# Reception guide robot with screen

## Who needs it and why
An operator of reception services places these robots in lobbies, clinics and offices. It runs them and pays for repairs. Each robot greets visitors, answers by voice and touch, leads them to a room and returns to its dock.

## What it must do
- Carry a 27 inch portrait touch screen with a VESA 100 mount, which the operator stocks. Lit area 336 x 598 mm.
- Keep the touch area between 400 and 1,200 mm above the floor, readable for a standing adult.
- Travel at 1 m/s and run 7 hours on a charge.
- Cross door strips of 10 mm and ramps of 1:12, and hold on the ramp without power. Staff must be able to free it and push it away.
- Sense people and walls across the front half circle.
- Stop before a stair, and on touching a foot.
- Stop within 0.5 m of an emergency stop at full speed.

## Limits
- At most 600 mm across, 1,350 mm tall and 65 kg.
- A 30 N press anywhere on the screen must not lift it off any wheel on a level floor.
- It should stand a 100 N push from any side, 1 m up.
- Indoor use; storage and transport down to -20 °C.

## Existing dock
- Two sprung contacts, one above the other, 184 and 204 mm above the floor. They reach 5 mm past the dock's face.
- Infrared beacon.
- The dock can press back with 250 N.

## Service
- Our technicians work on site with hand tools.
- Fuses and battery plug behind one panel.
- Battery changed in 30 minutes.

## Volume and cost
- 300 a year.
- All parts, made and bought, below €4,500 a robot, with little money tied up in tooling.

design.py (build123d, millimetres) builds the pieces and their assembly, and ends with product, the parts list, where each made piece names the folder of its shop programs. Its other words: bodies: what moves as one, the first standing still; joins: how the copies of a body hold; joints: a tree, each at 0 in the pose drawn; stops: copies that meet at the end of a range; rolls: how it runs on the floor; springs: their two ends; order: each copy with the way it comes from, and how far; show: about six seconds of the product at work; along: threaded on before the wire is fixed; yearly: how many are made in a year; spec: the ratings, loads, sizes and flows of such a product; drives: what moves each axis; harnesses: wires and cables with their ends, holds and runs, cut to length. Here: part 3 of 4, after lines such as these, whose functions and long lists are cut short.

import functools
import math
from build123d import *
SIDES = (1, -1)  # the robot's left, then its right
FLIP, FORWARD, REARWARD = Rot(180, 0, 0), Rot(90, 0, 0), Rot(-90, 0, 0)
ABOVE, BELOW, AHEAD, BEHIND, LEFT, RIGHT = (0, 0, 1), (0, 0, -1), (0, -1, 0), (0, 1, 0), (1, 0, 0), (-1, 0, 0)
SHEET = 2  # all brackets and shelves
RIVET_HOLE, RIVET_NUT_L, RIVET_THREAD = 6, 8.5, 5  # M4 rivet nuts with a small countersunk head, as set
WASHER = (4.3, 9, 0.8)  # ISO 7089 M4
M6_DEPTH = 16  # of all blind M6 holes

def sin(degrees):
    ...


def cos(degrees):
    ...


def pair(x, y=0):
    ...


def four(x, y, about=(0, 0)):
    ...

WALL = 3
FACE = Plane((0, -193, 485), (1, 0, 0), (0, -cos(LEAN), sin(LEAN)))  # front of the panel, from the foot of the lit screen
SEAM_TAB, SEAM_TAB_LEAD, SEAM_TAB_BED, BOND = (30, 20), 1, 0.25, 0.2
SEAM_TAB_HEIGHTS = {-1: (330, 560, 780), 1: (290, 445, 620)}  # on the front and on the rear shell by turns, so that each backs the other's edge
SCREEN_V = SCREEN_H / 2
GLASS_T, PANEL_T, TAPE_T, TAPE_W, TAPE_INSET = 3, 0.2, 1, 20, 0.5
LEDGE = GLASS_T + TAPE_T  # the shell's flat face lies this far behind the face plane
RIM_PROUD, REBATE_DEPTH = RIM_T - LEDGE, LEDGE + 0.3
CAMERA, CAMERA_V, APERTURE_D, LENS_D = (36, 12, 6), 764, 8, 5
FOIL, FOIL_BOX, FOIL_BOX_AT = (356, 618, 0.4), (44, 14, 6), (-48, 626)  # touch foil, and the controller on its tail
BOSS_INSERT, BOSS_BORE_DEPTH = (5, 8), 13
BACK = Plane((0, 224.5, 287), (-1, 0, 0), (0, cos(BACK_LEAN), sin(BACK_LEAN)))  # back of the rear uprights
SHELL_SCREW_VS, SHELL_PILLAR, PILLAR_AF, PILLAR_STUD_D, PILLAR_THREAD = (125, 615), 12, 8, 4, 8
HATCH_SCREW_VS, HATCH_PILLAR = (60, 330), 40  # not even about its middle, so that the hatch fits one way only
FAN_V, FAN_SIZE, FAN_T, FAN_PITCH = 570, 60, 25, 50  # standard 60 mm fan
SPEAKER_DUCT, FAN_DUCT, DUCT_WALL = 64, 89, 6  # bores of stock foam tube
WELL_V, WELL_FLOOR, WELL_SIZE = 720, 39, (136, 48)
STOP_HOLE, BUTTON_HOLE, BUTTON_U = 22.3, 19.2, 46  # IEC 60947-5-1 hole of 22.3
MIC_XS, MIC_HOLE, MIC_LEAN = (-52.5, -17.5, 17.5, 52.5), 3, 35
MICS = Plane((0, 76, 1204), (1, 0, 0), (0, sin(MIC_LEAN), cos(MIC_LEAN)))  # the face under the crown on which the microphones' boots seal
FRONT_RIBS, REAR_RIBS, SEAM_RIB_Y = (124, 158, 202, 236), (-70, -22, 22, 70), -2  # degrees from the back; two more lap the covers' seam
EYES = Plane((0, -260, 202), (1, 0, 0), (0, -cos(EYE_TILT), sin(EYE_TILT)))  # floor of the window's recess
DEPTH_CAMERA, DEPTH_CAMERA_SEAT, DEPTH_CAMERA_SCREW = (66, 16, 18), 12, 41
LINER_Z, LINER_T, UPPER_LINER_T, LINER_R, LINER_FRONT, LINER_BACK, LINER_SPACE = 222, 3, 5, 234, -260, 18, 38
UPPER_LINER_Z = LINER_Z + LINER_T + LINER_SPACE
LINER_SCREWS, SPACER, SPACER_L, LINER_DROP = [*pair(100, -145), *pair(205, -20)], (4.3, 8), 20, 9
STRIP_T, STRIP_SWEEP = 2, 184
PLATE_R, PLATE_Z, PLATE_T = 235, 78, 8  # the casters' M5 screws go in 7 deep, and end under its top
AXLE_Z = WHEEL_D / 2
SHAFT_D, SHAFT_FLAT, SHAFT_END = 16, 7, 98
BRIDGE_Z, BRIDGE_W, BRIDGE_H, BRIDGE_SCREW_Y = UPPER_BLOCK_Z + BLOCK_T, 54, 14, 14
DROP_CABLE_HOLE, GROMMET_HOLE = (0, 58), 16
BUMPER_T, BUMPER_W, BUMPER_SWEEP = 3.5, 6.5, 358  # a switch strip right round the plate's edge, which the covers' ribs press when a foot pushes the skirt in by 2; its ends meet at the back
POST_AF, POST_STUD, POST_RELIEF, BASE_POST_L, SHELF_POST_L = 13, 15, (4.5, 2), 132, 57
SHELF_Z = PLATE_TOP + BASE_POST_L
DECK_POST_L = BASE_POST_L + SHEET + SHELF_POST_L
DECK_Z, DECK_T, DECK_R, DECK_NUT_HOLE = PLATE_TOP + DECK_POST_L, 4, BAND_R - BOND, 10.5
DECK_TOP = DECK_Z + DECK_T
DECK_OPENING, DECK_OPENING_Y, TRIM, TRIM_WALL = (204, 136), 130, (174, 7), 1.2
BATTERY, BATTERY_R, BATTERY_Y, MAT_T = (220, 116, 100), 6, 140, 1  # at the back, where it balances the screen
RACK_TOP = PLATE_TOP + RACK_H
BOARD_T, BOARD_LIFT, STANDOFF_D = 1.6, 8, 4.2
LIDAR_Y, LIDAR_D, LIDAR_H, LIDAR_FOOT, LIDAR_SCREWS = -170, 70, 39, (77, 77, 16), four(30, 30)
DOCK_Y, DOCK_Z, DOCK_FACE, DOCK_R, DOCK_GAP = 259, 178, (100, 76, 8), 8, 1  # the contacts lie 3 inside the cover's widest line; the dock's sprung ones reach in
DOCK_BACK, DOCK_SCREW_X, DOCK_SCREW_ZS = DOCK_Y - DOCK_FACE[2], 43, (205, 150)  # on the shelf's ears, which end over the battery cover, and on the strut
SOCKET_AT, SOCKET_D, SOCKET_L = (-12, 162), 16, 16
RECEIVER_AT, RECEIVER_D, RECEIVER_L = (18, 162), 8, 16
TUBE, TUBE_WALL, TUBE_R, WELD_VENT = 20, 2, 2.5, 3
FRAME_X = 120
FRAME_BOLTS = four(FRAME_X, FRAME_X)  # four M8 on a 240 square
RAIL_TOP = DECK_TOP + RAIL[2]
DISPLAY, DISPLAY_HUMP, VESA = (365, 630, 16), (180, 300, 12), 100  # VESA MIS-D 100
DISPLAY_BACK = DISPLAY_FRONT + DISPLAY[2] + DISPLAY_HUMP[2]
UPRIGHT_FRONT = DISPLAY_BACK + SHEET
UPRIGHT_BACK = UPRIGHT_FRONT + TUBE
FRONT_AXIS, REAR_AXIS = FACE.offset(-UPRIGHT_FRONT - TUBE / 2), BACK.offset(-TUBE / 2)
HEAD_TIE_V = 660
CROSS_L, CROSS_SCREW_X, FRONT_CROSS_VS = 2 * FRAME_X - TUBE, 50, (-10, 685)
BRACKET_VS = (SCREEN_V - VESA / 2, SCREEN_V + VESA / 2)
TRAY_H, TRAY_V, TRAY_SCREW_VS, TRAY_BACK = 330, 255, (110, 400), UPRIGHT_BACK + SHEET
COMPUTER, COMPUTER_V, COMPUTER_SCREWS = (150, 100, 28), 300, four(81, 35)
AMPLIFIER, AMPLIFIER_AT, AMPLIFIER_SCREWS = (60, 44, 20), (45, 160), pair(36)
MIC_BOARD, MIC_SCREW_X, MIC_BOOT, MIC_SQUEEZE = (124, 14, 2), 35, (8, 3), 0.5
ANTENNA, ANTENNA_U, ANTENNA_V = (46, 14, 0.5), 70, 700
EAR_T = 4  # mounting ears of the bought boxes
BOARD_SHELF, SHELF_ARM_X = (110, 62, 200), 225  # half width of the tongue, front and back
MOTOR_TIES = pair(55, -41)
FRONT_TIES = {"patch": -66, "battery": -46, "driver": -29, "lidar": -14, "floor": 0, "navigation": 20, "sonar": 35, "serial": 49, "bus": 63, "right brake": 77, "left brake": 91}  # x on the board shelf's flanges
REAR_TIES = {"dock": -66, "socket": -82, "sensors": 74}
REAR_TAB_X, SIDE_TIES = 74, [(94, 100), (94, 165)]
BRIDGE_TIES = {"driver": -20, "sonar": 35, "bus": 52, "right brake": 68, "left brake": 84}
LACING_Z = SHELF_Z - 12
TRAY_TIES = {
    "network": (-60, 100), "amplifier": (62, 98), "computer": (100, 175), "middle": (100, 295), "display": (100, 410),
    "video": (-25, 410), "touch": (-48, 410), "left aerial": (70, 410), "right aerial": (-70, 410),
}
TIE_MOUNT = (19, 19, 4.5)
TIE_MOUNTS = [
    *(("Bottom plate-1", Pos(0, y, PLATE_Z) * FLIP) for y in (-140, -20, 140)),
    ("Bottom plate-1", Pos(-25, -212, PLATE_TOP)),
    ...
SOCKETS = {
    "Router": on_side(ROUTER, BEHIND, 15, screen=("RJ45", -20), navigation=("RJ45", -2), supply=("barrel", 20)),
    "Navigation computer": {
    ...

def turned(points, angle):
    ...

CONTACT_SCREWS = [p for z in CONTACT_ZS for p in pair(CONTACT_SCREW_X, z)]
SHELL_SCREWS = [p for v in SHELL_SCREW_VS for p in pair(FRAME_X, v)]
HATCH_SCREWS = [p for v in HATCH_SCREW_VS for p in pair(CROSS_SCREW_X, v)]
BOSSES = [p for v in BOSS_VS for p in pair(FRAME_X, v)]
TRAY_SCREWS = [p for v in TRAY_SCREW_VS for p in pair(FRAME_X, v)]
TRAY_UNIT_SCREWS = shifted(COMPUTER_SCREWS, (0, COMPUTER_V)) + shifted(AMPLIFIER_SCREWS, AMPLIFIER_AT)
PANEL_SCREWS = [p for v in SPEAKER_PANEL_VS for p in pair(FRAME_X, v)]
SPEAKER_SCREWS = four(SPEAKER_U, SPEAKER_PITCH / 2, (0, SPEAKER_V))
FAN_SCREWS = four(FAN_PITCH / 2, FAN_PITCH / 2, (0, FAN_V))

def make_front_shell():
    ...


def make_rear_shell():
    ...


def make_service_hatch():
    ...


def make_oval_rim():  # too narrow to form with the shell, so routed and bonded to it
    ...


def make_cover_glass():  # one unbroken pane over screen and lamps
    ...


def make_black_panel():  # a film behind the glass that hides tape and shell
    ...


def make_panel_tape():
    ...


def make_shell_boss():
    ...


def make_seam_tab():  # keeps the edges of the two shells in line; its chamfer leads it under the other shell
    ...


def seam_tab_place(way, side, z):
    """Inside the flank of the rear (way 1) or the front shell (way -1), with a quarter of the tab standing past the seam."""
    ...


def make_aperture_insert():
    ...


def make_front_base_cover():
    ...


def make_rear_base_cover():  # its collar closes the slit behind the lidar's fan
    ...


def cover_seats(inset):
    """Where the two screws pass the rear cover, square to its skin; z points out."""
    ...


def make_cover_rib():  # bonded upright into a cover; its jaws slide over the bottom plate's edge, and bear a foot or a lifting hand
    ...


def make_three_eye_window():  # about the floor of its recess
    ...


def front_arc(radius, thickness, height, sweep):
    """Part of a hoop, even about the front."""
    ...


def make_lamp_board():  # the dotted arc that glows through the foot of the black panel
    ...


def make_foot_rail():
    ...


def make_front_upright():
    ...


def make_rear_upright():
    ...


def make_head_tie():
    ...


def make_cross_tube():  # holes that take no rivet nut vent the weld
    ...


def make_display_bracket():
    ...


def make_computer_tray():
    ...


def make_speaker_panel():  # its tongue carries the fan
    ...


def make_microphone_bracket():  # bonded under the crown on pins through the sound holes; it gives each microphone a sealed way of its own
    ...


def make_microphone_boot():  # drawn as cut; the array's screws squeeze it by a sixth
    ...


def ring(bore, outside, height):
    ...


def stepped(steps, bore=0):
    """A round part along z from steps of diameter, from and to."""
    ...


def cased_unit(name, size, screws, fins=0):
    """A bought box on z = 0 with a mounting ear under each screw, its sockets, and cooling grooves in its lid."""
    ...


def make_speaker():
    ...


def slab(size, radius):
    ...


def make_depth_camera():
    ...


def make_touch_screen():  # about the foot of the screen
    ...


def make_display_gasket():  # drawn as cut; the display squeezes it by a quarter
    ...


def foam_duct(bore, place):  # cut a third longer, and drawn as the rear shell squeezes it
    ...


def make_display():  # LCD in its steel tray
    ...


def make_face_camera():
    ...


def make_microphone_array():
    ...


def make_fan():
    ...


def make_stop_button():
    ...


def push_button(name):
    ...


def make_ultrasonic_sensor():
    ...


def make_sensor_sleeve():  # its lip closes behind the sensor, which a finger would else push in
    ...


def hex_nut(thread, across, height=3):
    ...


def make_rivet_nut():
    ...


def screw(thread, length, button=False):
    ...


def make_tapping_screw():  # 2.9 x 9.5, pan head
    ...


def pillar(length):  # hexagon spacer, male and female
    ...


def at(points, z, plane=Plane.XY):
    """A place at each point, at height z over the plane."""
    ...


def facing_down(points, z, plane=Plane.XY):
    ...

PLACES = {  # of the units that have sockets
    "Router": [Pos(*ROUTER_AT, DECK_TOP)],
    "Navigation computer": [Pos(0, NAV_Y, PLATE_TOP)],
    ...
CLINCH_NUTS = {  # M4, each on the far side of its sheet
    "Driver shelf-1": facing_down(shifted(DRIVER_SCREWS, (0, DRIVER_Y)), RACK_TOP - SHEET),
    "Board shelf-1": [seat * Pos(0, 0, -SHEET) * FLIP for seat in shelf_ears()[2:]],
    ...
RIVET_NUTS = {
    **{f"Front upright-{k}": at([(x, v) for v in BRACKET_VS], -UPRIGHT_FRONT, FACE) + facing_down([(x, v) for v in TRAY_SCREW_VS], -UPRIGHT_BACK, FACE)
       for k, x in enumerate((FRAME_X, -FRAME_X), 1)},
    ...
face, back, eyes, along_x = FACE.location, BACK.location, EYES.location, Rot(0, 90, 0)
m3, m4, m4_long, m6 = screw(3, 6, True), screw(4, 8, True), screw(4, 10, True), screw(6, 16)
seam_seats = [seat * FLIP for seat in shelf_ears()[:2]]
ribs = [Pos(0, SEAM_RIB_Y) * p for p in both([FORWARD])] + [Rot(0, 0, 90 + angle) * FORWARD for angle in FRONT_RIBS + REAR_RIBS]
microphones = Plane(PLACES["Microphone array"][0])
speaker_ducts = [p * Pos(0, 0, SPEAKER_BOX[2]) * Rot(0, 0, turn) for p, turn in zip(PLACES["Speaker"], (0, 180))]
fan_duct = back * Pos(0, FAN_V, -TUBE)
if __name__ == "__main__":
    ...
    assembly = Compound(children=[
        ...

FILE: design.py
        Pos(0, 0, UPPER_LINER_Z) * front_arc(LINER_R + BOND / 2, STRIP_T, UPPER_LINER_T, STRIP_SWEEP),  # LED strip-1
        make_front_base_cover(),  # Front base cover-1
        make_rear_base_cover(),  # Rear base cover-1
        *(ribs * make_cover_rib()),  # Cover rib
        *(seam_seats * stepped([(BOSS_INSERT[0], -BOSS_INSERT[1], 0)], 4)),  # Rib insert
        *([seat * Pos(0, 0, SHEET) for seat in seam_seats] * m4_long),  # Rib screw
        *(cover_seats(0) * ring(*WASHER)),  # Base cover washer
        *(cover_seats(-WASHER[2]) * m4_long),  # Base cover screw
        eyes * make_three_eye_window(),  # Three-eye window-1
        PLACES["Depth camera"][0] * make_depth_camera(),  # Depth camera-1
        *(facing_down(pair(DEPTH_CAMERA_SCREW), -DEPTH_CAMERA_SEAT - 2, EYES) * make_tapping_screw()),  # Window screw
        *(PLACES["Ultrasonic sensor"] * make_sensor_sleeve()),  # Sensor sleeve
        *(PLACES["Ultrasonic sensor"] * make_ultrasonic_sensor()),  # Ultrasonic sensor
        *(at(pair(FRAME_X), DECK_TOP) * make_foot_rail()),  # Foot rail
        *(at(FRAME_BOLTS, RAIL_TOP) * screw(8, 20)),  # Frame bolt
        *(at(pair(FRAME_X), 0, FRONT_AXIS) * make_front_upright()),  # Front upright
        *(at(pair(-FRAME_X), 0, REAR_AXIS) * make_rear_upright()),  # Rear upright
        *([p * FORWARD for p in at(pair(-FRAME_X, HEAD_TIE_V), -TUBE, BACK)] * make_head_tie()),  # Head tie
        *((at([(0, v) for v in FRONT_CROSS_VS], 0, FRONT_AXIS) + at([(0, v) for v in HATCH_SCREW_VS], 0, REAR_AXIS)) * make_cross_tube()),  # Cross tube
        *([place for places in RIVET_NUTS.values() for place in places] * make_rivet_nut()),  # Rivet nut
        *([face * Pos(0, v, -DISPLAY_BACK) * FLIP for v in BRACKET_VS] * make_display_bracket()),  # Display bracket
        *(at(four(FRAME_X, VESA / 2, (0, SCREEN_V)), -DISPLAY_BACK, FACE) * m4_long),  # Display bracket screw
        PLACES["Display"][0] * make_display(),  # Display-1
        face * Pos(0, SCREEN_V, -GLASS_T - FOIL[2]) * make_display_gasket(),  # Display gasket-1
        face * make_touch_screen(),  # Touch screen-1
        *(facing_down(four(VESA / 2, VESA / 2, (0, SCREEN_V)), -UPRIGHT_FRONT, FACE) * m4),  # VESA screw
        face * Pos(0, 0, -TRAY_BACK) * make_computer_tray(),  # Computer tray-1
        *(facing_down(TRAY_SCREWS, -TRAY_BACK, FACE) * m4_long),  # Tray screw
        PLACES["Screen computer"][0] * cased_unit("Screen computer", COMPUTER, COMPUTER_SCREWS, 13),  # Screen computer-1
        PLACES["Amplifier"][0] * cased_unit("Amplifier", AMPLIFIER, AMPLIFIER_SCREWS, 5),  # Amplifier-1
        *(facing_down(TRAY_UNIT_SCREWS, -TRAY_BACK - EAR_T, FACE) * m4),  # Tray unit screw
        back * Pos(0, 0, -TUBE - SHEET) * make_speaker_panel(),  # Speaker panel-1
        *(facing_down(PANEL_SCREWS, -TUBE - SHEET, BACK) * m4_long),  # Panel screw
        *(PLACES["Speaker"] * make_speaker()),  # Speaker
        *(at(SPEAKER_SCREWS, EAR_T - TUBE, BACK) * m4),  # Speaker screw
        back * Pos(0, FAN_V, -TUBE - SHEET) * FLIP * make_fan(),  # Fan-1
        *(facing_down(FAN_SCREWS, -TUBE - SHEET - FAN_T, BACK) * screw(4, 35)),  # Fan screw
        *(speaker_ducts * foam_duct(SPEAKER_DUCT, speaker_ducts[0])),  # Speaker duct
        fan_duct * foam_duct(FAN_DUCT, fan_duct),  # Fan duct-1
        MICS.location * make_microphone_bracket(),  # Microphone bracket-1
        *(at([(x, 0) for x in MIC_XS], MIC_BOARD[2], microphones) * make_microphone_boot()),  # Microphone boot
        microphones.location * make_microphone_array(),  # Microphone array-1
        *(facing_down(pair(MIC_SCREW_X), 0, microphones) * make_tapping_screw()),  # Array screw
        make_front_shell(),  # Front shell-1
        face * Pos(0, 0, RIM_PROUD + BOND) * make_oval_rim(),  # Oval rim-1
        face * Pos(0, 0, -GLASS_T) * make_panel_tape(),  # Panel tape-1
        face * Pos(0, 0, -GLASS_T) * make_black_panel(),  # Black panel-1
        face * Pos(0, 0, PANEL_T) * make_cover_glass(),  # Cover glass-1
        face * Pos(0, CAMERA_V, RIM_PROUD) * make_aperture_insert(),  # Aperture insert-1
        PLACES["Face camera"][0] * make_face_camera(),  # Face camera-1
        face * Pos(0, 0, -LEDGE - WALL - BOARD_T) * make_lamp_board(),  # Lamp board-1
        *(facing_down(pair(ANTENNA_U, ANTENNA_V), -LEDGE - WALL, FACE) * slab(ANTENNA, 1)),  # Antenna
        *(facing_down(BOSSES, -UPRIGHT_FRONT, FACE) * make_shell_boss()),  # Shell boss
        *(at(BOSSES, -UPRIGHT_FRONT + BOSS_INSERT[1], FACE) * stepped([(BOSS_INSERT[0], -BOSS_INSERT[1], 0)], 4)),  # Boss insert
        *(facing_down(BOSSES, -UPRIGHT_FRONT - TUBE_WALL, FACE) * ring(*SPACER, SPACER_L)),  # Boss spacer
        *(facing_down(BOSSES, -UPRIGHT_FRONT - TUBE_WALL - SPACER_L, FACE) * screw(4, 30)),  # Boss screw
        *([seam_tab_place(way, side, z) for way, heights in SEAM_TAB_HEIGHTS.items() for side in SIDES for z in heights] * make_seam_tab()),  # Seam tab
        *(at(SHELL_SCREWS, 0, BACK) * pillar(SHELL_PILLAR)),  # Shell pillar
        *(at(HATCH_SCREWS, 0, BACK) * pillar(HATCH_PILLAR)),  # Hatch pillar
        make_rear_shell(),  # Rear shell-1
        *(at(SHELL_SCREWS, SHELL_PILLAR + WALL, BACK) * m4),  # Rear shell screw
        PLACES["Emergency stop button"][0] * make_stop_button(),  # Emergency stop button-1
        back * Pos(0, WELL_V, WELL_FLOOR - WALL) * FLIP * hex_nut(22, 27),  # Stop nut-1
        PLACES["Power switch"][0] * push_button("Power switch"),  # Power switch-1
        PLACES["Release button"][0] * push_button("Release button"),  # Release button-1
        *(facing_down(pair(BUTTON_U, WELL_V), WELL_FLOOR - WALL, BACK) * hex_nut(19, 22)),  # Button nut
        make_service_hatch(),  # Service hatch-1
        *(at(HATCH_SCREWS, HATCH_PILLAR + WALL, BACK) * m4),  # Hatch screw
    ])

# ---------------------------------------------------------------- Wiring
#
# Rail        Source                                  Volts  Amps  Feeds
# FUSED       battery, 25 A fuse                      24     20    the relays, power switch and release button (1.5 A fuse); charged through 7.5 A from the contacts or the socket, each behind its own diodes
# MOTOR       two motor relays in series, monitored   24     16    motor driver (30 A peak); the power switch, or either contact of the stop button, drops both at once
# +24V        main relay (power switch), 10 A fuse    24     5     the two 12 V converters, the stop circuit (1.5 A fuse)
# BRAKE       stop circuit, or release button         24     0.6   both brakes; they close at a stop, and open while the release is held, also when switched off or with a charger in place of the pack
# +12V_BASE   converter U1                            12     3     navigation computer, router (1 A fuse), lights (1.5 A fuse), 5 V converter
# +12V_BODY   converter U2                            12     4     display, screen computer, amplifier, fan (0.5 A fuse)
# +5V         converter U3                            5      0.5   controller, drop, cliff and ultrasonic sensors, dock receiver
#
# Unit                                    Driver or input                      Harness
# hub motors, encoders, Halls             motor driver                         Left motor, Right motor
# brakes                                  power board J10, J11                 Left motor, Right motor
# motor driver                            controller J2 (CAN and stop line)    Drive bus
# lidar, depth camera                     navigation computer, USB             Lidar lead, Depth camera lead
# drop sensors, bumper strip              controller J4                        Drop sensors
# cliff sensors                           controller J10                       Cliff sensors
# front ultrasonic sensor                 controller J9                        Front sonar lead
# rear ultrasonic sensors, dock receiver  controller J5                        Rear sensors
# light band, lamp arc                    controller J6, J7                    Light band lead, Body
# stop, power and release, fan            power board J6                       Buttons
# face camera, microphones, touch         screen computer, USB                 Head, Touch lead
# speakers                                amplifier                            Body


def on_face(u, v, depth):
    return list(FACE.from_local_coords((u, v, -depth)))


def on_back(u, v, depth):
    return list(BACK.from_local_coords((u, v, -depth)))


def socket(unit, name="only", copy=1, **words):
    plug, mouth = SOCKETS[unit][name]
    mouth = Plane(PLACES[unit][copy - 1] * mouth.location)
    return {"on": f"{unit}-{copy}", "by": plug, "at": list(mouth.origin), "out": list(mouth.z_dir), "row": list(mouth.x_dir), **words}


def header(board, reference, **words):
    return {"board": f"{board} board-1", "ref": reference, **words}


def bare_end(copy, by, point, out, row=LEFT, **words):
    return {"on": copy, "by": by, "at": list(point), "out": list(out), "row": list(row), **words}


def fork(point, along):
    return {"at": list(point), "along": list(along)}


def tie(copy, point, along):
    return {"tie": copy, **fork(point, along)}


def front_tie(name, r):
    return tie("Board shelf-1", (FRONT_TIES[name], BOARD_SHELF[1] - r, LACING_Z), BELOW)


def rear_tie(name, r):
    return tie("Board shelf-1", (REAR_TIES[name], BOARD_SHELF[2] + r, LACING_Z), BELOW)


def over_trim(name):
    """The way from the controller over the edge of the deck's opening, down to that front tie."""
    edge = DECK_OPENING_Y - DECK_OPENING[1] / 2
    return [FRONT_TIES[name], edge - 25, DECK_TOP + 30], [FRONT_TIES[name], edge + 6, DECK_TOP]


def bridge_tie(name, r):
    return tie("Suspension bridge-1", (BRIDGE_TIES[name], 0, BRIDGE_Z - r), AHEAD)


def tray_tie(name, r):
    return tie("Computer tray-1", on_face(*TRAY_TIES[name], TRAY_BACK + r), FACE.y_dir)


def mount_tie(k, r, along=AHEAD):
    return tie(f"Tie mount-{k}", (TIE_MOUNTS[k - 1][1] * Pos(0, 0, TIE_MOUNT[2] + r)).position, along)


def front_upright_tie(k, v, r):
    """On the tube's inner face."""
    return tie(f"Front upright-{k}", on_face(SIDES[k - 1] * (CROSS_L / 2 - r), v, UPRIGHT_BACK - 5), FACE.y_dir)


def rear_upright_tie(k, v, r):
    return tie(f"Rear upright-{k}", on_back(SIDES[k - 1] * (r - CROSS_L / 2), v, TUBE - 5), BACK.y_dir)


def wires(start, end, size, amps, nets, first=1):
    """Each net with its colour, from pin first of start and from pin 1 of end onward."""
    return [[net, f"{start}.{first + k}", f"{end}.{k + 1}", f"{size} {colour}", amps] for k, (net, colour) in enumerate(nets.items())]


def lead(name, after, a, way, b, cover=None, **conductors):
    """A harness without branches; its way from end a to end b is lengths, points and ties."""
    holds = {f"tie{k}": item for k, item in enumerate(way) if isinstance(item, dict)}
    run = {"via": ["a", *(f"tie{k}" if isinstance(item, dict) else item for k, item in enumerate(way)), "b"], **({"cover": cover} if cover else {})}
    return {"name": name, "after": after, "ends": {"a": a, "b": b}, "holds": holds, "runs": [run], **conductors}


def ready_made(kind, d, amps=0.1, start="a", end="b"):
    return [{"kind": kind, "d": d, "from": start, "to": end, "amps": amps}]


def contact_ring(k, out):
    x, z = CONTACT_SCREWS[k - 1]
    return bare_end(f"Contact screw-{k}", "ring M3", (x, DOCK_BACK, z), out, AHEAD, after=f"Contact screw-{k}")


def motor_harness(k, hand, to_bridge, **ties):
    side, brake = SIDES[k - 1], f"{hand} brake"
    feedback = {"ENC_5V": "red", "ENC_0V": "black", "ENC_A": "white", "ENC_B": "grey", "HALL_U": "yellow", "HALL_V": "green", "HALL_W": "blue"}
    return {
        "name": f"{hand.title()} motor", "after": "Driver shelf screw-1",
        "ends": {
            "motor": bare_end(f"Hub motor stator-{k}", "lead", (side * SHAFT_END, 0, AXLE_Z), (-side, 0, 0), BEHIND),
            "phases": socket("Motor driver", f"{hand}_phases"),
            "encoder": socket("Motor driver", f"{hand}_encoder"),
            "brake": header("Power", f"J{9 + k}", after="@boards", keyed="either brake may take either socket"),
        },
        "holds": {"tie": tie("Driver shelf-1", (*MOTOR_TIES[k - 1], RACK_TOP + 5), AHEAD), "bridge": bridge_tie(brake, 1.4), "shelf": {**front_tie(brake, 1.4), "after": "@boards"}, **ties},
        "runs": [
            {"via": ["motor", 150, [side * 62, 10, 98], [side * 52, 10, 140], "tie"], "cover": "braid"}, ["tie", 42, "phases"], ["tie", 62, "encoder"],
            ["tie", *to_bridge, [BRIDGE_TIES[brake], -35, 184], "bridge", 80, [FRONT_TIES[brake], 40, 186], "shelf", 100, [FRONT_TIES[brake] - 20, 70, 254], "brake"],
        ],
        "wires": [
            *wires("motor", "phases", "AWG14 silicone", 14, {"U": "yellow", "V": "green", "W": "blue"}),
            *wires("motor", "encoder", "AWG26 flex", 0.05, feedback, 4),
            *wires("motor", "brake", "AWG24 flex", 0.3, {"BRAKE": "orange", "GND": "brown"}, 11),
        ],
    }


def switch_wires(end, net, first, amps=0.03):
    return wires("board", end, "AWG26", amps, {"+5V": "red", net: "white", "GND": "black"}, first)


def sonar_wires(k, start, end, first=1):
    return wires(start, end, "AWG26", 0.03, {"+5V": "red", f"TRIG{k}": "yellow", f"ECHO{k}": "green", "GND": "black"}, first)


def aerial_lead(k, hand):
    side = SIDES[k - 1]
    aerial = bare_end(f"Antenna-{k}", "lead", on_face(side * ANTENNA_U, ANTENNA_V, LEDGE + WALL + ANTENNA[2]), -FACE.z_dir)
    way = [130, on_face(side * 85, 680, 24), front_upright_tie(k, 595, 1), 90, on_face(side * 107, 550, 42), front_upright_tie(k, 510, 1), 115, tray_tie(f"{hand} aerial", 1), 48]
    return lead(f"{hand.title()} aerial", "Boss screw-4", aerial, way, socket("Screen computer", f"{hand}_aerial"), cables=ready_made("coax", 1.8))


LABEL = "a label with its socket's name"
LINK = {  # between the two boards, from pin 1
    "BRAKE_OFF": "brown", "MOTOR_SENSE": "violet", "MID_SENSE": "pink", "MID_ON": "white", "+12V_LIGHT": "yellow", "+5V": "red",
    "GND": "black", "MOTOR_ON": "orange", "BAT_SENSE": "white", "DOCK_SENSE": "grey", "STOP_OK": "green", "RELEASE": "blue",
}
HARNESSES = [
    motor_harness(1, "left", [120, [55, -62, 170]]),
    motor_harness(2, "right", [70, [-40, -56, 157], "across", 120], across=mount_tie(17, 1.4, LEFT)),
    lead("Battery lead", "@boards", header("Power", "J1", keyed="the only XT60 with pins on the board"),  # laid at this step, but plugged in last, through the hatch
         [100, [-44, 72, 270], front_tie("battery", 5), 80],
         bare_end("Battery-1", "lead", (FRONT_TIES["battery"], BATTERY_Y - BATTERY[1] / 2, 140), AHEAD), wires=wires("a", "b", "AWG12 silicone", 20, {"GND": "black", "BAT": "red"})),
    lead("Driver supply", "@boards", header("Power", "J2", keyed="the only XT60 with sleeves on the board"),
         [100, [-22, 72, 270], front_tie("driver", 5), 85, [-25, 36, 180], bridge_tie("driver", 5), 90],
         socket("Motor driver", "supply"), wires=wires("a", "b", "AWG12 silicone", 16, {"GND": "black", "MOTOR": "red"})),
    lead("Navigation supply", "@boards", header("Power", "J3"), [80, [25, 72, 256], front_tie("navigation", 1.8), 140, mount_tie(13, 1.8), 85],
         socket("Navigation computer", "supply"), wires=wires("a", "b", "AWG20", 1.8, {"+12V_BASE": "yellow", "GND": "black"})),
    {
        "name": "Charging", "after": "Contact carrier screw-1",
        "ends": {"board": header("Power", "J5"), "plus": contact_ring(1, RIGHT), "minus": contact_ring(3, RIGHT)},
        "holds": {"tie": rear_tie("dock", 2.8)},
        "runs": [["board", 110, [-50, 192, 258], "tie"], ["tie", 120, [-60, 218, 186], [-25, 238, 200], "plus"], ["tie", 125, [-60, 220, 178], [-25, 240, 183], "minus"]],
        "wires": [["GND", "board.1", "minus.1", "AWG16 silicone black", 5], ["DOCK", "board.2", "plus.1", "AWG16 silicone red", 5]],
    },
    lead("Charging socket", "Contact carrier screw-1", header("Power", "J9"), [75, [-72, 194, 252], rear_tie("socket", 2.4), 130, [-60, 208, 160], [-25, 218, 160]],
         bare_end("Charging socket-1", "solder", (SOCKET_AT[0], DOCK_Y - SOCKET_L, SOCKET_AT[1]), AHEAD, pitch=6),
         wires=wires("a", "b", "AWG18 silicone", 5, {"CABLE": "red", "GND": "black"})),
    lead("Router patch lead", "@deck", socket("Router", "navigation"), [135, [-66, 58, 294], [-66, 76, 268], front_tie("patch", 2.6), 145, mount_tie(11, 2.6), 82],
         socket("Navigation computer", "router"), cables=ready_made("Cat6", 5)),
    lead("Router supply", "@deck", header("Power", "J4", keyed=LABEL), [148, [40, 80, 275], [-20, 60, 294]],
         socket("Router", "supply"), wires=wires("a", "b", "AWG22", 0.3, {"+12V_ROUTER": "yellow", "GND": "black"})),
    lead("Board link", "@deck", header("Power", "J8"), [270, [76, 130, 275], [78, 60, 305], [76, -25, 325]], header("Controller", "J1"), "ties", wires=wires("a", "b", "AWG24", 0.9, LINK)),
    lead("Drive bus", "@deck", header("Controller", "J2"), [148, *over_trim("bus"), front_tie("bus", 1.4), 80, [58, 40, 186], bridge_tie("bus", 1.4), 115],
         socket("Motor driver", "bus"), "twisted", wires=wires("a", "b", "AWG26", 0.05, {"CANL": "green", "CANH": "yellow", "GND": "black", "STOP_OK": "white"})),
    lead("Serial lead", "@deck", header("Controller", "J3"), [148, *over_trim("serial"), front_tie("serial", 1.2), 150, [32, 45, 115], mount_tie(14, 1.2), 85],
         socket("Navigation computer", "serial"), "twisted", wires=wires("a", "b", "AWG26", 0.05, {"RS232_TX>RXD": "white", "RS232_RX>TXD": "green", "GND": "black"})),
    {
        "name": "Drop sensors", "after": "@deck",
        "ends": {
            "board": header("Controller", "J4", fitted_in_place=True), **{f"drop{k}": socket("Drop sensor", copy=k, keyed=LABEL) for k in range(1, 5)},
            "bumper": bare_end("Bumper strip-1", "lead", (0, -PLATE_R - BUMPER_T / 2, PLATE_Z + (PLATE_T - BUMPER_W) / 2), BELOW),
        },
        "holds": {"shelf": front_tie("floor", 2.8), "under": fork((*DROP_CABLE_HOLE, PLATE_Z - 5), BELOW), "front": mount_tie(1, 1.5), "middle": mount_tie(2, 1.5), "rear": mount_tie(3, 1.5, BEHIND)},
        "runs": [
            ["board", 148, *over_trim("floor"), "shelf", 140, "under", 90, [0, 40, 62], "middle", 125, "front", 105, [18, -210, 69], "drop1"],
            ["front", 105, [-18, -210, 69], "drop2"],
            ["front", 110, [0, -222, 66], "bumper"],
            ["under", 90, [0, 76, 62], "rear", 105, [18, 210, 69], "drop3"],
            ["rear", 105, [-18, 210, 69], "drop4"],
        ],
        "wires": [wire for k in range(1, 5) for wire in switch_wires(f"drop{k}", f"DROP{k}", 3 * k - 2)] + wires("board", "bumper", "AWG26", 0.01, {"BUMP": "blue", "GND": "black"}, 13),
    },
    {
        "name": "Cliff sensors", "after": "Cliff bracket screw-1",
        "ends": {"board": header("Controller", "J10"), "left": socket("Cliff sensor", copy=1, keyed=LABEL), "right": socket("Cliff sensor", copy=2, keyed=LABEL)},
        "holds": {"deck": mount_tie(16, 1.5)},
        "runs": [["board", 90, [8, -90, 312], "deck", 140, [60, -195, 305], "left"], ["deck", 140, [-60, -195, 305], "right"]],
        "wires": switch_wires("left", "CLIFF1", 1, 0.07) + switch_wires("right", "CLIFF2", 4, 0.07),
    },
    lead("Front sonar lead", "@deck", header("Controller", "J9"),
         [148, *over_trim("sonar"), front_tie("sonar", 1.2), 80, [35, 40, 186], bridge_tie("sonar", 1.2), 95, mount_tie(9, 1.2), 115, mount_tie(10, 1.2), 185, [35, -225, 180], [20, -215, 125]],
         socket("Ultrasonic sensor"), wires=sonar_wires(1, "a", "b")),
    {
        "name": "Rear sensors", "after": "@deck",
        "ends": {
            "board": header("Controller", "J5"), "left": socket("Ultrasonic sensor", copy=2, keyed=LABEL), "right": socket("Ultrasonic sensor", copy=3, keyed=LABEL),
            "dock": bare_end("Dock receiver-1", "lead", (RECEIVER_AT[0], DOCK_Y - RECEIVER_L, RECEIVER_AT[1]), AHEAD),
        },
        "holds": {
            "deck": mount_tie(15, 2, BEHIND), "shelf": rear_tie("sensors", 2),
            **{name: tie("Board shelf-1", (*point, SHELF_Z + SHEET + 2), BEHIND) for name, point in zip(("near", "far"), SIDE_TIES)},
        },
        "runs": [
            ["board", 70, [72, 15, 312], "deck", 110, [78, 70, 280], [92, 74, 240], "near", 68, "far", 65, [82, 200, 226], "shelf", 105, [55, 215, 170], "dock"],
            ["shelf", 160, [70, 208, 150], [54, 212, 118], [50, 210, 150], "left"],  # slack to hold the cover off
            {"via": ["shelf", 260, [50, 206, 160], [-30, 205, 145], [-62, 208, 118], [-58, 208, 150], "right"], "cover": "twisted"},
        ],
        "wires": switch_wires("dock", "DOCK_IR", 1, 0.01) + sonar_wires(2, "board", "left", 4) + sonar_wires(3, "board", "right", 8),
    },
    lead("Light band lead", "@deck", header("Controller", "J6", keyed=LABEL),
         [255, [55, -45, 318], [84, 40, 300], [86, 70, 278], [105, 52, 268], mount_tie(6, 1.2, LEFT), 115, [220, 42, 266]],
         bare_end("LED strip-1", "lead", (*turned([(0, -LINER_R - STRIP_T / 2)], STRIP_SWEEP / 2)[0], UPPER_LINER_Z + UPPER_LINER_T / 2), BEHIND, ABOVE),
         wires=wires("a", "b", "AWG24", 0.35, {"+12V_LIGHT": "yellow", "BAND_LOW": "blue"})),
    lead("Lidar lead", "@deck", bare_end("Lidar-1", "lead", (FRONT_TIES["lidar"], LIDAR_Y + LIDAR_FOOT[1] / 2, DECK_Z - 7), BEHIND),
         [115, {**mount_tie(5, 2), "after": "Lidar-1"}, 125, front_tie("lidar", 2), 145, mount_tie(12, 2), 60],
         socket("Navigation computer", "lidar"), cables=ready_made("USB cable", 3.8, 0.4)),
    lead("Depth camera lead", "Driver shelf screw-1", socket("Navigation computer", "camera"), [95, [22, -226, 100], mount_tie(4, 2, RIGHT), 260, [-66, -212, 125], [-40, -208, 170], [-5, -215, 125]],
         socket("Depth camera", exit=list(-EYES.y_dir)), cables=ready_made("USB cable", 3.8, 0.4)),
    {
        "name": "Body", "after": "Tray screw-1",
        "ends": {
            "power": header("Power", "J7"), "light": header("Controller", "J7"), "lamp": header("Lamp", "J1"),
            "display": socket("Display", "supply"), "computer": socket("Screen computer", "supply"), "amplifier": socket("Amplifier", "supply"),
            "sound": socket("Amplifier", "speakers"), "left": socket("Speaker", copy=1), "right": socket("Speaker", copy=2),
        },
        "holds": {
            "near": mount_tie(7, 3.2), "far": mount_tie(8, 3.2), "low": front_upright_tie(1, -100, 3.6), "high": front_upright_tie(1, 40, 3.6),
            "first": tray_tie("amplifier", 2.5), "second": tray_tie("computer", 2.8), "middle": tray_tie("middle", 2.4), "third": tray_tie("display", 2.4),
            "rear": rear_upright_tie(1, 535, 2),
        },
        "runs": [
            {"via": ["power", 160, [66, 125, 290], [84, 70, 294], "near", 125, "far", 148, [100, -165, 315], "low", 148, on_face(104, -10, 62), "high"], "cover": "braid"},
            ["light", 85, [72, -55, 312], "far"],
            ["far", 280, [60, -140, 345], [-40, -150, 345], "lamp"],
            ["high", 80, "first", 32, "amplifier"],
            ["high", 145, on_face(102, 88, 63), "second", 124, "middle", 119, "third", 125, on_face(85, 490, 44), "display"],
            ["second", 140, on_face(96, 125, 72), on_face(66, 98, 78), on_face(40, 112, 70), "sound"],
            ["second", 95, on_face(88, 212, 64), on_face(66, 204, 68), "computer"],
            ["third", 165, on_back(-104, 600, 70), "rear", 70, on_back(-90, 503, 10), "left"],
            ["rear", 170, on_back(-80, 508, 12), on_back(5, 506, 10), "right"],
        ],
        "wires": [
            *(wire for pin, (unit, amps) in enumerate((("display", 2.5), ("computer", 0.8), ("amplifier", 0.5)), 1) for wire in (
                ["+12V_BODY", f"power.{pin}", f"{unit}.1", "AWG20 yellow", amps], ["GND", f"power.{pin + 3}", f"{unit}.2", "AWG20 black", amps])),
            *wires("light", "lamp", "AWG24", 0.1, {"+12V_LIGHT": "orange", "ARC_LOW": "blue"}),
            *wires("sound", "left", "AWG22", 0.8, {"LEFT+": "white", "LEFT-": "grey"}),
            *wires("sound", "right", "AWG22", 0.8, {"RIGHT+": "red", "RIGHT-": "brown"}, 3),
        ],
    },
    {
        "name": "Buttons", "after": "Speaker screw-1",
        "ends": {
            "board": header("Power", "J6"), "power": socket("Power switch"), "stop": socket("Emergency stop button"), "release": socket("Release button"),
            "fan": bare_end("Fan-1", "lead", on_back(FAN_SIZE / 2, FAN_V - 15, TUBE + SHEET + 8), BACK.x_dir, BACK.y_dir),
        },
        "holds": {
            "cross": tie("Cross tube-3", on_back(10, HATCH_SCREW_VS[0], TUBE + 3.2), RIGHT),
            **{f"tie{k}": rear_upright_tie(2, v, 3.2) for k, v in enumerate((150, 260, 370, 515, 600), 1)}, "fork": fork(on_back(0, 680, 30), BACK.y_dir),
        },
        "runs": [
            {"via": ["board", 145, [46, 180, 300], "cross", 148, on_back(80, 85, 26), "tie1", 115, "tie2", 120, on_back(104, 330, 26), "tie3", 148, "tie4"], "cover": "braid"},
            {"via": ["tie4", 90, "tie5", 210, on_back(70, 650, 45), on_back(25, 630, 58), "fork"], "cover": "braid"},  # slack to hold the shell off
            ["tie4", 105, on_back(70, 552, 30), "fan"], ["fork", 80, "power"], ["fork", 60, "stop"], ["fork", 80, "release"],
        ],
        "wires": [
            *wires("board", "power", "AWG24", 0.1, {"SWITCH_FEED": "red", "MAIN_COIL": "orange"}),
            *wires("board", "stop", "AWG24", 0.7, {"STOP_FEED": "brown", "STOP_RETURN": "violet", "STOP_OK": "green", "GND": "black"}, 3),
            *wires("board", "release", "AWG24", 0.6, {"RELEASE_FEED": "blue", "SWITCH_FEED": "red"}, 7),
            *wires("board", "fan", "AWG24", 0.1, {"+12V_FAN": "yellow", "GND": "black"}, 9),
        ],
    },
    lead("Screen patch lead", "Tray screw-1", socket("Router", "screen"), [355, [-84, 55, 330], [-72, -20, 440], tray_tie("network", 2.6), 135],
         socket("Screen computer", "network"), cables=ready_made("Cat6", 5)),
    lead("Video lead", "Tray screw-1", socket("Screen computer", "video"), [30.5, tray_tie("video", 2.8), 180, on_face(-22, 480, 62), on_face(-48, 515, 46)],
         socket("Display", "video"), cables=ready_made("HDMI cable", 5.5)),
    lead("Touch lead", "Boss screw-4", socket("Screen computer", "touch"), [37, tray_tie("touch", 1.8), 165, front_upright_tie(2, 550, 1.8), 135, on_face(-70, 622, 48)],
         socket("Touch screen"), cables=ready_made("USB cable", 3)),
    lead("Sound lead", "Tray screw-1", socket("Screen computer", "sound"), [95], socket("Amplifier", "sound"), cables=ready_made("audio cable", 3)),
    {
        "name": "Head", "after": "Boss screw-4",
        "ends": {
            "video": socket("Screen computer", "camera"), "voice": socket("Screen computer", "microphones"), "camera": socket("Face camera"),
            "array": socket("Microphone array"),
        },
        "holds": {
            "fork": fork(on_face(32, 430, 66), FACE.y_dir), "upright": front_upright_tie(1, 550, 3),
            "cross": tie("Cross tube-2", on_face(65, FRONT_CROSS_VS[1], UPRIGHT_BACK + 3), RIGHT),
        },
        "runs": [
            ["video", 61, "fork", 150, "upright", 168, on_face(100, 600, 58), on_face(100, 660, 59), "cross", 130, on_face(20, 725, 60), "camera"],
            ["voice", 59, "fork"],
            ["cross", 220, on_face(-10, 680, 70), on_face(-30, 715, 35), "array"],
        ],
        "cables": ready_made("USB cable", 3, 0.2, "video", "camera") + ready_made("USB cable", 3, 0.2, "voice", "array"),
    },
    aerial_lead(1, "left"),
    aerial_lead(2, "right"),
]

# ---------------------------------------------------------------- Product


def copies(name, first, last=None):
    """Name-1 to Name-first, or Name-first to Name-last."""
    return [f"{name}-{k}" for k in (range(first, last + 1) if last else range(1, first + 1))]


def thread(male, d, pitch, start, end, x=0, y=0):
    return {"male": male, "d": d, "pitch": pitch, "from": [x, y, start], "to": [x, y, end]}


def put(names, way=None, travel=40):
    step = {"put": [names] if isinstance(names, str) else names}
    return {**step, "from": list(way), "travel": travel} if way else step


def group(name, *steps):
    return {"group": name, "steps": list(steps)}


def numbered(name, places):
    """Each nut's copy, the copy that it sits in, and the way it comes from."""
    seats = [(carrier, tuple(round(v, 6) for v in Plane(place).z_dir)) for carrier, own in places.items() for place in own]
    return [(f"{name}-{k}", *seat) for k, seat in enumerate(seats, 1)]


CLINCHED, RIVETED = numbered("Clinch nut", CLINCH_NUTS), numbered("Rivet nut", RIVET_NUTS)


def nut_steps(nuts):
    """One step for each way."""
    return [put([name for name, _, own in nuts if own == way], way, 12) for way in dict.fromkeys(way for *_, way in nuts)]


def with_nuts(copy, *steps):
    """A sheet gets its clinch nuts at the press, and then what it carries."""
    return group(copy.lower().removesuffix("-1"), put(copy), *nut_steps([nut for nut in CLINCHED if nut[1] == copy]), *steps)


WHITE, BLACK_COAT = "#f2f2f0 paint", "black paint"
MADE = {
    ("ABS", WHITE): ["Front shell", "Rear shell", "Service hatch", "Oval rim", "Front base cover", "Rear base cover"],
    ("ABS", "white plastic"): ["Shell boss", "Seam tab", "Cover rib"],
    ("ABS", "black plastic"): ["Aperture insert", "Lower slit liner", "Upper slit liner", "Slit wall"],
    ("PET", "#0b0c0e plastic"): ["Black panel"],
    ("PA12", "white plastic"): ["Microphone bracket"],
    ("acrylic", "#e6e9f5 plastic"): ["Light band"],
    ("PC", "#f2f2f0 plastic"): ["Three-eye window"],
    ("acetal (POM)", "black plastic"): ["Contact carrier"],
    ("foam", "black foam"): ["Panel tape", "Battery pad"],
    ("rubber NR", "black rubber"): ["Rubber buffer", "Battery mat", "Microphone boot"],
    ("copper", "nickel"): ["Charging contact"],
    ("mild steel S235", BLACK_COAT): ["Bottom plate", "Foot rail", "Front upright", "Rear upright", "Head tie", "Cross tube"],
    ("steel DC01", "zinc steel"): [
        "Suspension bridge", "Cliff bracket", "Battery cover", "Driver shelf", "Board shelf", "Dock strut",
        "Display bracket", "Computer tray", "Speaker panel",
    ],
    ("aluminium 5052-H32", "anodised aluminium"): ["Top deck"],
    ("aluminium 6061-T6", "anodised aluminium"): ["Lower block", "Upper block", "Wheel carrier", "Shaft clamp"],
    ("free-cutting steel 11SMnPb30", "zinc steel"): ["Base post", "Shelf post"],
    ("free-cutting steel 11SMnPb30", "blackened steel"): ["Deck post"],
    ("stainless steel 303", "stainless steel"): ["Guide rod"],
    ("spring steel", "blackened steel"): ["Suspension spring"],
    ("FR4", "green plastic"): ["Power board", "Controller board", "Lamp board"],
}
MADE_THREADS = {
    name: [thread(True, 6, 1, -2, -POST_STUD), thread(False, 6, 1, length, length - M6_DEPTH)]
    for name, length in (("Base post", BASE_POST_L), ("Shelf post", SHELF_POST_L), ("Deck post", DECK_POST_L))
}
# Screws, studs and nuts go in with medium thread lock; those that touch plastic, which it would crack, have a nylon patch instead.
STANDARD = {
    "ISO4762 M8x20": ["Frame bolt"],
    "ISO4762 M6x25": ["Clamp screw"],
    "ISO4762 M6x20": ["Block screw"],
    "ISO4762 M6x16": ["Upper guide screw", "Lower guide screw", "Deck screw"],
    "ISO4762 M6x12": ["Bridge screw"],
    "ISO4032 M6": ["Post nut"],
    "ISO7380 M5x10": ["Caster screw"],
    "ISO4762 M4x60": ["Liner screw"],
    "ISO4762 M4x35": ["Fan screw"],
    "ISO4762 M4x30": ["Boss screw"],
    "ISO7380 M4x8": [
        "Battery cover screw", "Router screw", "Navigation computer screw", "Motor driver screw", "Driver shelf screw", "Dock strut screw",
        "VESA screw", "Tray unit screw", "Speaker screw", "Rear shell screw", "Hatch screw",
    ],
    "ISO7380 M4x10": ["Display bracket screw", "Tray screw", "Panel screw", "Rib screw", "Base cover screw"],
    "ISO7089 M4": ["Base cover washer"],
    "ISO7380 M4x12": ["Contact carrier screw"],
    "ISO4762 M3x14": ["Contact screw"],
    "ISO4762 M3x10": ["Sensor screw"],
    "ISO7380 M3x6": ["Drop sensor screw", "Board screw", "Cliff sensor screw", "Cliff bracket screw"],
    "TAPPING 2.9x9.5": ["Window screw", "Array screw"],
    "CLINCH M4": ["Clinch nut"],
    "CLINCH M3": ["Cliff sensor nut"],
    "STANDOFF M3x8": ["Board standoff"],
    "INSERT M4x8": ["Boss insert", "Rib insert"],
    "ISO2338 6x12": ["Dowel"],
}
HUB_MOTOR = "6.5 inch brushless hub servo motor 24 V 160 W 8 N m with 1400 line encoder, Hall sensors and spring-applied brake 4 N m"
CASTER = "twin-wheel swivel caster 60 mm with double ball race, 78 high, offset 15, 50 kg"
UNITS = {
    "Hub motor stator": {"bought": HUB_MOTOR, "material": "steel", "finish": "steel", "grams": 1450},
    "Hub bearing": {"bought": HUB_MOTOR, "material": "steel", "finish": "steel", "grams": 40},
    "Hub encoder": {"bought": HUB_MOTOR, "material": "FR4", "finish": "green plastic", "grams": 15},
    "Hub brake": {"bought": HUB_MOTOR, "material": "steel", "finish": "steel", "grams": 280},
    "Hub motor rotor": {"bought": HUB_MOTOR, "material": "aluminium", "finish": BLACK_COAT, "grams": 1100},
    "Tyre": {"bought": HUB_MOTOR, "material": "TPU", "finish": "black rubber", "grams": 355},
    "Caster plate": {"bought": CASTER, "material": "steel", "finish": "zinc steel", "grams": 190},
    "Caster fork": {"bought": CASTER, "material": "steel", "finish": "zinc steel", "grams": 130},
    "Caster wheel": {"bought": CASTER, "material": "PA6", "finish": "dark grey plastic", "grams": 100},
    "Guide bush": {"bought": "wrapped plain bush 12x14x15, steel lined with PTFE", "material": "steel", "finish": "steel", "grams": 4},
    "Display gasket": {"bought": "self-adhesive open-cell polyether foam strip 4 x 3.5, 3 kPa at 25 %, 1.9 m", "material": "foam", "finish": "black foam", "grams": 2},
    "Speaker duct": {"bought": "closed-cell foam tube 64 x 6, cut on the slant to 28 long", "material": "foam", "finish": "black foam", "grams": 2},
    "Fan duct": {"bought": "closed-cell foam tube 89 x 6, cut to 85 long", "material": "foam", "finish": "black foam", "grams": 8},
    "Grommet": {"bought": "rubber grommet 11 x 16 x 8", "material": "rubber", "finish": "black rubber", "grams": 1},
    "Edge trim": {"bought": "rubber edge trim for 4 mm plate, 174 long", "material": "rubber", "finish": "black rubber", "grams": 4},
    "Tie mount": {"bought": "self-adhesive cable tie mount 19 x 19", "material": "ABS", "finish": "black plastic", "grams": 0.7},
    **{
        name: {"bought": f"round spacer 4.3 x 8 x {length}", "material": "aluminium", "finish": "black anodised aluminium", "grams": length / 10}
        for name, length in (("Liner spacer", LINER_DROP), ("Boss spacer", SPACER_L), ("Slit spacer", LINER_SPACE))
    },
    "Contact sleeve": {"bought": "round spacer 3.1 x 4 x 8", "material": "brass", "finish": "brass", "grams": 0.3},  # terminal, sleeve and contact are clamped metal to metal
    "Rivet nut": {"bought": "knurled blind rivet nut M4, small countersunk head", "material": "steel", "finish": "zinc steel", "grams": 1,
                  "threads": [thread(False, 4, 0.7, RIVET_THREAD - RIVET_NUT_L, -RIVET_NUT_L)]},
    "Deck nut": {"bought": "self-clinching nut M8", "material": "steel", "finish": "zinc steel", "grams": 4, "threads": [thread(False, 8, 1.25, 5.5, -1.4)]},
    **{
        name: {"bought": f"hexagon spacer M4 x {length}, male and female", "material": "steel", "finish": "zinc steel", "grams": round(0.4 * length),
               "threads": [thread(True, 4, 0.7, 0, -PILLAR_THREAD), thread(False, 4, 0.7, length, length - PILLAR_THREAD)]}
        for name, length in (("Shell pillar", SHELL_PILLAR), ("Hatch pillar", HATCH_PILLAR))
    },
    "Battery": {"bought": "lithium-ion battery pack 24 V 30 Ah with BMS protection and thermistor", "finish": "#2456a8 plastic", "grams": 5000},
    "Motor driver": {"bought": "two-channel hub servo driver 24 V, 2 x 15 A, 30 A peak, stop input, CANopen", "material": "aluminium", "finish": BLACK_COAT, "grams": 450},
    "Navigation computer": {"bought": "fanless navigation computer 12 V 18 W with inertial sensor", "material": "aluminium", "finish": "grey paint", "grams": 950},
    "Router": {"bought": "Wi-Fi and 4G router 12 V 3 W", "finish": "dark grey plastic", "grams": 150},
    "Lidar": {"bought": "planar lidar 25 m, 5 V 2 W, USB", "finish": "black plastic", "grams": 190, "threads": [thread(False, 3, 0.5, 0, -8, x, y) for x, y in LIDAR_SCREWS]},
    "Depth camera": {"bought": "structured-light depth camera 5 V 2 W, USB", "finish": "black plastic", "grams": 35},
    "Ultrasonic sensor": {"bought": "ultrasonic range sensor 40 kHz, 5 V", "finish": "black plastic", "grams": 10},
    "Sensor sleeve": {"bought": "rubber sleeve 13 x 16", "material": "rubber", "finish": "black rubber", "grams": 2},
    "Drop sensor": {"bought": "infrared drop sensor 5 V", "finish": "black plastic", "grams": 4},
    "Cliff sensor": {"bought": "infrared time-of-flight line sensor 5 V, fan of 30 x 2 degrees in 8 zones, 50 Hz, output on while all zones lie in a taught distance window", "finish": "black plastic", "grams": 5},
    "Bumper strip": {"bought": "self-adhesive miniature safety edge 6.5 x 3.5, 1470 long, 10 N, with lead and 8k2 end resistor", "material": "rubber", "finish": "black rubber", "grams": 38},
    "Dock receiver": {"bought": "infrared dock beacon receiver 5 V", "finish": "#401018 plastic", "grams": 3, "threads": [thread(True, RECEIVER_D, 0.75, 0, -RECEIVER_L)]},
    "Receiver nut": {"bought": "panel nut M8x0.75", "material": "brass", "finish": "chrome", "grams": 1, "threads": [thread(False, RECEIVER_D, 0.75, 0, 3)]},
    "Charging socket": {"bought": "GX16 panel socket, 2 pins, 7 A", "material": "zinc", "finish": "chrome", "grams": 12, "threads": [thread(True, SOCKET_D, 1, 0, -12)]},
    "Socket nut": {"bought": "panel nut M16x1", "material": "brass", "finish": "chrome", "grams": 3, "threads": [thread(False, SOCKET_D, 1, 0, 3)]},
    "Display": {"bought": "27 inch open-frame display 12 V 30 W", "material": "steel", "finish": BLACK_COAT, "grams": 5200,
                "threads": [thread(False, 4, 0.7, -DISPLAY_BACK, 10 - DISPLAY_BACK, x, y) for x, y in four(VESA / 2, VESA / 2)]},
    "Touch screen": {"bought": "27 inch self-adhesive capacitive touch foil with USB controller", "material": "PET", "finish": "#2f4f68 plastic", "grams": 130},
    "Cover glass": {"bought": "grey-tinted toughened glass 3 mm, cut to the oval and notched, edges ground", "material": "glass", "finish": "dark grey clear", "grams": 2700},
    "Screen computer": {"bought": "Android screen computer 12 V 8 W", "material": "aluminium", "finish": BLACK_COAT, "grams": 480},
    "Amplifier": {"bought": "class D audio amplifier 12 V, 2 x 5 W", "material": "aluminium", "finish": "aluminium", "grams": 70},
    "Speaker": {"bought": "boxed loudspeaker 8 ohm 5 W", "finish": "black plastic", "grams": 260},
    "Fan": {"bought": "fan 60 x 25, 12 V 1 W", "finish": "black plastic", "grams": 55},
    "Microphone array": {"bought": "linear array of four microphones, 5 V, USB", "material": "FR4", "finish": "green plastic", "grams": 12},
    "Face camera": {"bought": "2 megapixel camera module 5 V, USB", "finish": "black plastic", "grams": 4},
    "Antenna": {"bought": "self-adhesive flexible antenna with coaxial lead", "finish": "black plastic", "grams": 1},
    "LED strip": {"bought": "self-adhesive blue COB LED strip 5 mm, 12 V 4 W, 0.75 m", "material": "silicone", "finish": "#4050ff plastic", "grams": 10},
    "Emergency stop button": {"bought": "latching emergency stop switch 22 mm, two opening contacts, 24 V 3 A", "finish": "red plastic", "grams": 35, "threads": [thread(True, 22, 1, 0, -14)]},
    "Stop nut": {"bought": "panel nut M22x1", "material": "PA6", "finish": "black plastic", "grams": 1, "threads": [thread(False, 22, 1, 0, 3)]},
    "Power switch": {"bought": "latching push switch 19 mm, 24 V 3 A", "finish": "stainless steel", "grams": 20, "threads": [thread(True, 19, 1, 0, -14)]},
    "Release button": {"bought": "momentary push switch 19 mm, 24 V 3 A", "finish": "stainless steel", "grams": 20, "threads": [thread(True, 19, 1, 0, -14)]},
    "Button nut": {"bought": "panel nut M19x1", "material": "brass", "finish": "chrome", "grams": 3, "threads": [thread(False, 19, 1, 0, 3)]},
}
HANDS = {1: "left", 2: "right"}
CASTER_NAMES = {1: "front left caster", 2: "front right caster", 3: "rear left caster", 4: "rear right caster"}


def two(name, k):
    """The k-th pair of copies."""
    return copies(name, 2 * k - 1, 2 * k)


def motor_core(k):
    return [f"Hub motor stator-{k}", f"Hub encoder-{k}", f"Hub brake-{k}", *two("Hub bearing", k)]


def suspension_steps(k):
    hand = HANDS[k]
    return [
        group(
            f"{hand} carrier",
            put(f"Wheel carrier-{k}"),
            put(two("Guide bush", 2 * k - 1), ABOVE),
            put(two("Guide bush", 2 * k), BELOW),
            put([*motor_core(k), f"Hub motor rotor-{k}", f"Tyre-{k}"], ABOVE, 120),
            put(f"Shaft clamp-{k}", ABOVE),
            put(copies("Clamp screw", 4 * k - 3, 4 * k), ABOVE),
        ),
        group(
            f"{hand} suspension",
            put(f"Upper block-{k}"),
            put(two("Guide rod", k), BELOW),
            put(two("Upper guide screw", k), ABOVE),
            put(two("Rubber buffer", 2 * k - 1), BELOW, 100),
            put(two("Suspension spring", k), BELOW, 160),
            put(f"@{hand} carrier", BELOW, 140),
            put(two("Rubber buffer", 2 * k), BELOW),
            put(f"Lower block-{k}", BELOW, 90),
            put(two("Lower guide screw", k), BELOW),
        ),
        put(f"@{hand} suspension", BELOW, 140),
        put(copies("Block screw", 4 * k - 3, 4 * k), ABOVE),
    ]


def cliff_group(k):
    beam = Plane(PLACES["Cliff sensor"][k - 1]).z_dir
    return group(f"{HANDS[k]} cliff sensor", put(f"Cliff bracket-{k}"), put(two("Cliff sensor nut", k), -beam, 12), put(f"Cliff sensor-{k}", beam), put(two("Cliff sensor screw", k), beam))


def sonar_steps(k):
    return [put(f"{name}-{k}", -Plane(PLACES["Ultrasonic sensor"][k - 1]).z_dir) for name in ("Sensor sleeve", "Ultrasonic sensor")]


def rib_steps(first, angles):
    return [put(f"Cover rib-{k}", (sin(angle), -cos(angle), 0)) for k, angle in enumerate(angles, first)]


ORDER = [
    put("Bottom plate-1"),
    *suspension_steps(1),
    *suspension_steps(2),
    put([f"Caster {part}-{k}" for k in CASTER_NAMES for part in ("plate", "fork", "wheel")], BELOW, 90),
    put(copies("Caster screw", 16), BELOW, 90),
    put(copies("Drop sensor", 4) + copies("Tie mount", 3), BELOW, 90),
    put(copies("Drop sensor screw", 8), BELOW, 90),
    put("Bumper strip-1", ABOVE),
    put(["Grommet-1", "Battery mat-1", "Tie mount-4", *copies("Tie mount", 11, 14)], ABOVE),
    put(["Battery-1", "Navigation computer-1", "Suspension bridge-1"], ABOVE, 140),
    put(copies("Navigation computer screw", 4) + copies("Bridge screw", 4), ABOVE, 60),
    group("battery cover", put("Battery cover-1"), put(copies("Battery pad", 2), BELOW, 120)),
    put("@battery cover", ABOVE, 140),
    with_nuts("Driver shelf-1", put(["Motor driver-1", "Tie mount-17"], ABOVE), put(copies("Motor driver screw", 4), ABOVE)),
    put("@driver shelf", ABOVE, 80),
    with_nuts("Dock strut-1"),
    put("@dock strut", ABOVE),
    put(copies("Battery cover screw", 4) + copies("Driver shelf screw", 4) + copies("Dock strut screw", 2), ABOVE, 140),
    put(copies("Base post", 4) + copies("Deck post", 2), ABOVE, 140),
    put(copies("Post nut", 6), BELOW),
    with_nuts("Board shelf-1", put(copies("Board standoff", 6), BELOW)),
    group("boards", put("@board shelf"), put("Power board-1", ABOVE), put(copies("Board screw", 6), ABOVE)),
    put("@boards", ABOVE),
    put(copies("Shelf post", 4), ABOVE),
    group(
        "dock contacts",
        put("Contact carrier-1"),
        put(copies("Contact sleeve", 4), BEHIND),
        put([*copies("Charging contact", 2), "Charging socket-1", "Dock receiver-1"], BEHIND),
        put([*copies("Contact screw", 4), "Socket nut-1", "Receiver nut-1"], AHEAD, 60),
    ),
    put("@dock contacts", BEHIND),
    put(copies("Contact carrier screw", 4), BEHIND),
    *map(cliff_group, HANDS),
    group(
        "deck",
        put("Top deck-1"),
        put(copies("Deck nut", 4) + copies("Board standoff", 7, 10), BELOW),
        put(copies("Dowel", 2), ABOVE),
        put(["Lidar-1", *copies("Tie mount", 5, 6)], BELOW),
        put(["Controller board-1", "Router-1", *copies("Tie mount", 7, 8), *copies("Tie mount", 15, 16)], ABOVE),
        put(copies("Sensor screw", 4) + copies("Board screw", 7, 10) + copies("Router screw", 2), ABOVE),
        *(put(f"@{hand} cliff sensor", ABOVE) for hand in HANDS.values()),
        put(copies("Cliff bracket screw", 4), ABOVE),
        put("Edge trim-1", AHEAD),
        put("Edge trim-2", BEHIND),
        put(copies("Liner spacer", 4), BELOW),
        put("Upper slit liner-1", BELOW),
        put("LED strip-1", BELOW),
        put("Light band-1", BELOW),
        put([*copies("Slit spacer", 4), "Slit wall-1"], BELOW),
        put("Lower slit liner-1", BELOW),
        put(copies("Liner screw", 4) + copies("Tie mount", 9, 10), BELOW, 60),
    ),
    put("@deck", ABOVE, 70),
    put(copies("Deck screw", 6), ABOVE),
    group(  # MIG welded in a jig, then powder coated
        "welded frame",
        put("Foot rail-1"),
        put(["Front upright-1", "Rear upright-1"], ABOVE),
        put("Head tie-1", LEFT),
        put(copies("Cross tube", 4), RIGHT),
        put(["Front upright-2", "Rear upright-2"], RIGHT),
        put("Head tie-2", RIGHT),
        put("Foot rail-2", BELOW),
    ),
    group("frame", put("@welded frame"), *nut_steps(RIVETED)),
    put("@frame", ABOVE),
    put(copies("Frame bolt", 4), ABOVE),
    with_nuts("Speaker panel-1", put("Fan-1", -BACK.z_dir), put(copies("Fan screw", 4), -BACK.z_dir)),
    put("@speaker panel", -BACK.z_dir, 30),
    put(copies("Panel screw", 4), -BACK.z_dir, 20),
    put([*copies("Speaker", 2), "Fan duct-1", *copies("Shell pillar", 4), *copies("Hatch pillar", 4)], BACK.z_dir, 60),
    put(copies("Speaker screw", 4) + copies("Speaker duct", 2), BACK.z_dir, 60),
    put(copies("Display bracket", 2), FACE.z_dir),
    put(copies("Display bracket screw", 4), FACE.z_dir),
    put("Display-1", FACE.z_dir),
    put("Display gasket-1", FACE.z_dir),
    put(copies("VESA screw", 4), -FACE.z_dir),
    with_nuts("Computer tray-1", put(["Screen computer-1", "Amplifier-1"], -FACE.z_dir), put(copies("Tray unit screw", 6), -FACE.z_dir)),
    {"put": ["@computer tray"], "path": [list(-FACE.z_dir * 10), [300, 0, 0]]},
    put(copies("Tray screw", 4), -FACE.z_dir, 20),
    group("glass", put("Cover glass-1"), put("Black panel-1", -FACE.z_dir), put("Touch screen-1", -FACE.z_dir)),  # rolled on in a laminator
    group(  # bosses, pane and rim are bonded in a jig that locates in the display opening
        "front",
        put("Front shell-1"),
        put([*copies("Shell boss", 4), *copies("Antenna", 2), "Lamp board-1"], -FACE.z_dir),
        put(copies("Boss insert", 4), -FACE.z_dir),
        put(copies("Seam tab", 3), RIGHT),
        put(copies("Seam tab", 4, 6), LEFT),
        put("Panel tape-1", FACE.z_dir),
        put("@glass", FACE.z_dir),
        put("Oval rim-1", FACE.z_dir),
        put("Aperture insert-1", -FACE.z_dir),
        put("Face camera-1", -FACE.z_dir),
    ),
    put("@front", FACE.z_dir, 350),
    *({"put": [f"{name}-{k}", f"{name}-{k + 2}"], "path": [list(-FACE.z_dir * out), [side * 25, 0, 0], [0, 450, 0]]}
      for name, out in (("Boss spacer", 25), ("Boss screw", 33)) for k, side in zip(HANDS, SIDES)),
    group(
        "rear",
        put("Rear shell-1"),
        put(copies("Seam tab", 7, 9), RIGHT),
        put(copies("Seam tab", 10, 12), LEFT),
        put(["Emergency stop button-1", "Power switch-1", "Release button-1"], BACK.z_dir, 60),
        put(["Stop nut-1", *copies("Button nut", 2)], -BACK.z_dir, 60),
        put("Microphone bracket-1", -MICS.z_dir),
        put(copies("Microphone boot", 4), -MICS.z_dir),
        put("Microphone array-1", -MICS.z_dir),
        put(copies("Array screw", 2), -MICS.z_dir),
    ),
    put("@rear", BACK.z_dir, 380),
    put(copies("Rear shell screw", 4), BACK.z_dir),

    put("Service hatch-1", BACK.z_dir),
    put(copies("Hatch screw", 4), BACK.z_dir),
    group(
        "front cover",
        put("Front base cover-1"),
        put("Three-eye window-1", -EYES.z_dir),
        *rib_steps(1, (-90, 90, *FRONT_RIBS)),
        put(copies("Rib insert", 2), BEHIND),
        *sonar_steps(1),
        put("Depth camera-1", -EYES.z_dir),
        put(copies("Window screw", 2), -EYES.z_dir),
    ),
    put("@front cover", AHEAD, 300),
    put(copies("Rib screw", 2), BEHIND),
    group("rear cover", put("Rear base cover-1"), *rib_steps(7, REAR_RIBS), *sonar_steps(2), *sonar_steps(3)),
    put("@rear cover", BEHIND, 300),
    *(put(f"Base cover {name}-{k}", Plane(seat).z_dir) for k, seat in enumerate(cover_seats(0), 1) for name in ("washer", "screw")),
]
JOINS = [
    *([f"Guide bush-{k}", f"Wheel carrier-{(k + 3) // 4}", "press"] for k in range(1, 9)),
    *([f"Rubber buffer-{k}", f"Guide rod-{rod}", "press"] for k, rod in enumerate((1, 2, 1, 2, 3, 4, 3, 4), 1)),  # stretched on by hand
    ["Grommet-1", "Bottom plate-1", "snap"],
    *([name, "Battery cover-1", "glue"] for name in copies("Battery pad", 2)),
    # Clinch nuts, standoffs and deck nuts hold by the sheet that flows into their undercut
    *([name, sheet, "press"] for name, sheet, _ in CLINCHED),
    *([name, f"Cliff bracket-{k}", "press"] for k in HANDS for name in two("Cliff sensor nut", k)),
    *([name, "Board shelf-1", "press"] for name in copies("Board standoff", 6)),
    *([name, "Top deck-1", "press"] for name in copies("Deck nut", 4) + copies("Dowel", 2) + copies("Board standoff", 7, 10)),
    *([name, "Top deck-1", "clamp"] for name in copies("Edge trim", 2)),
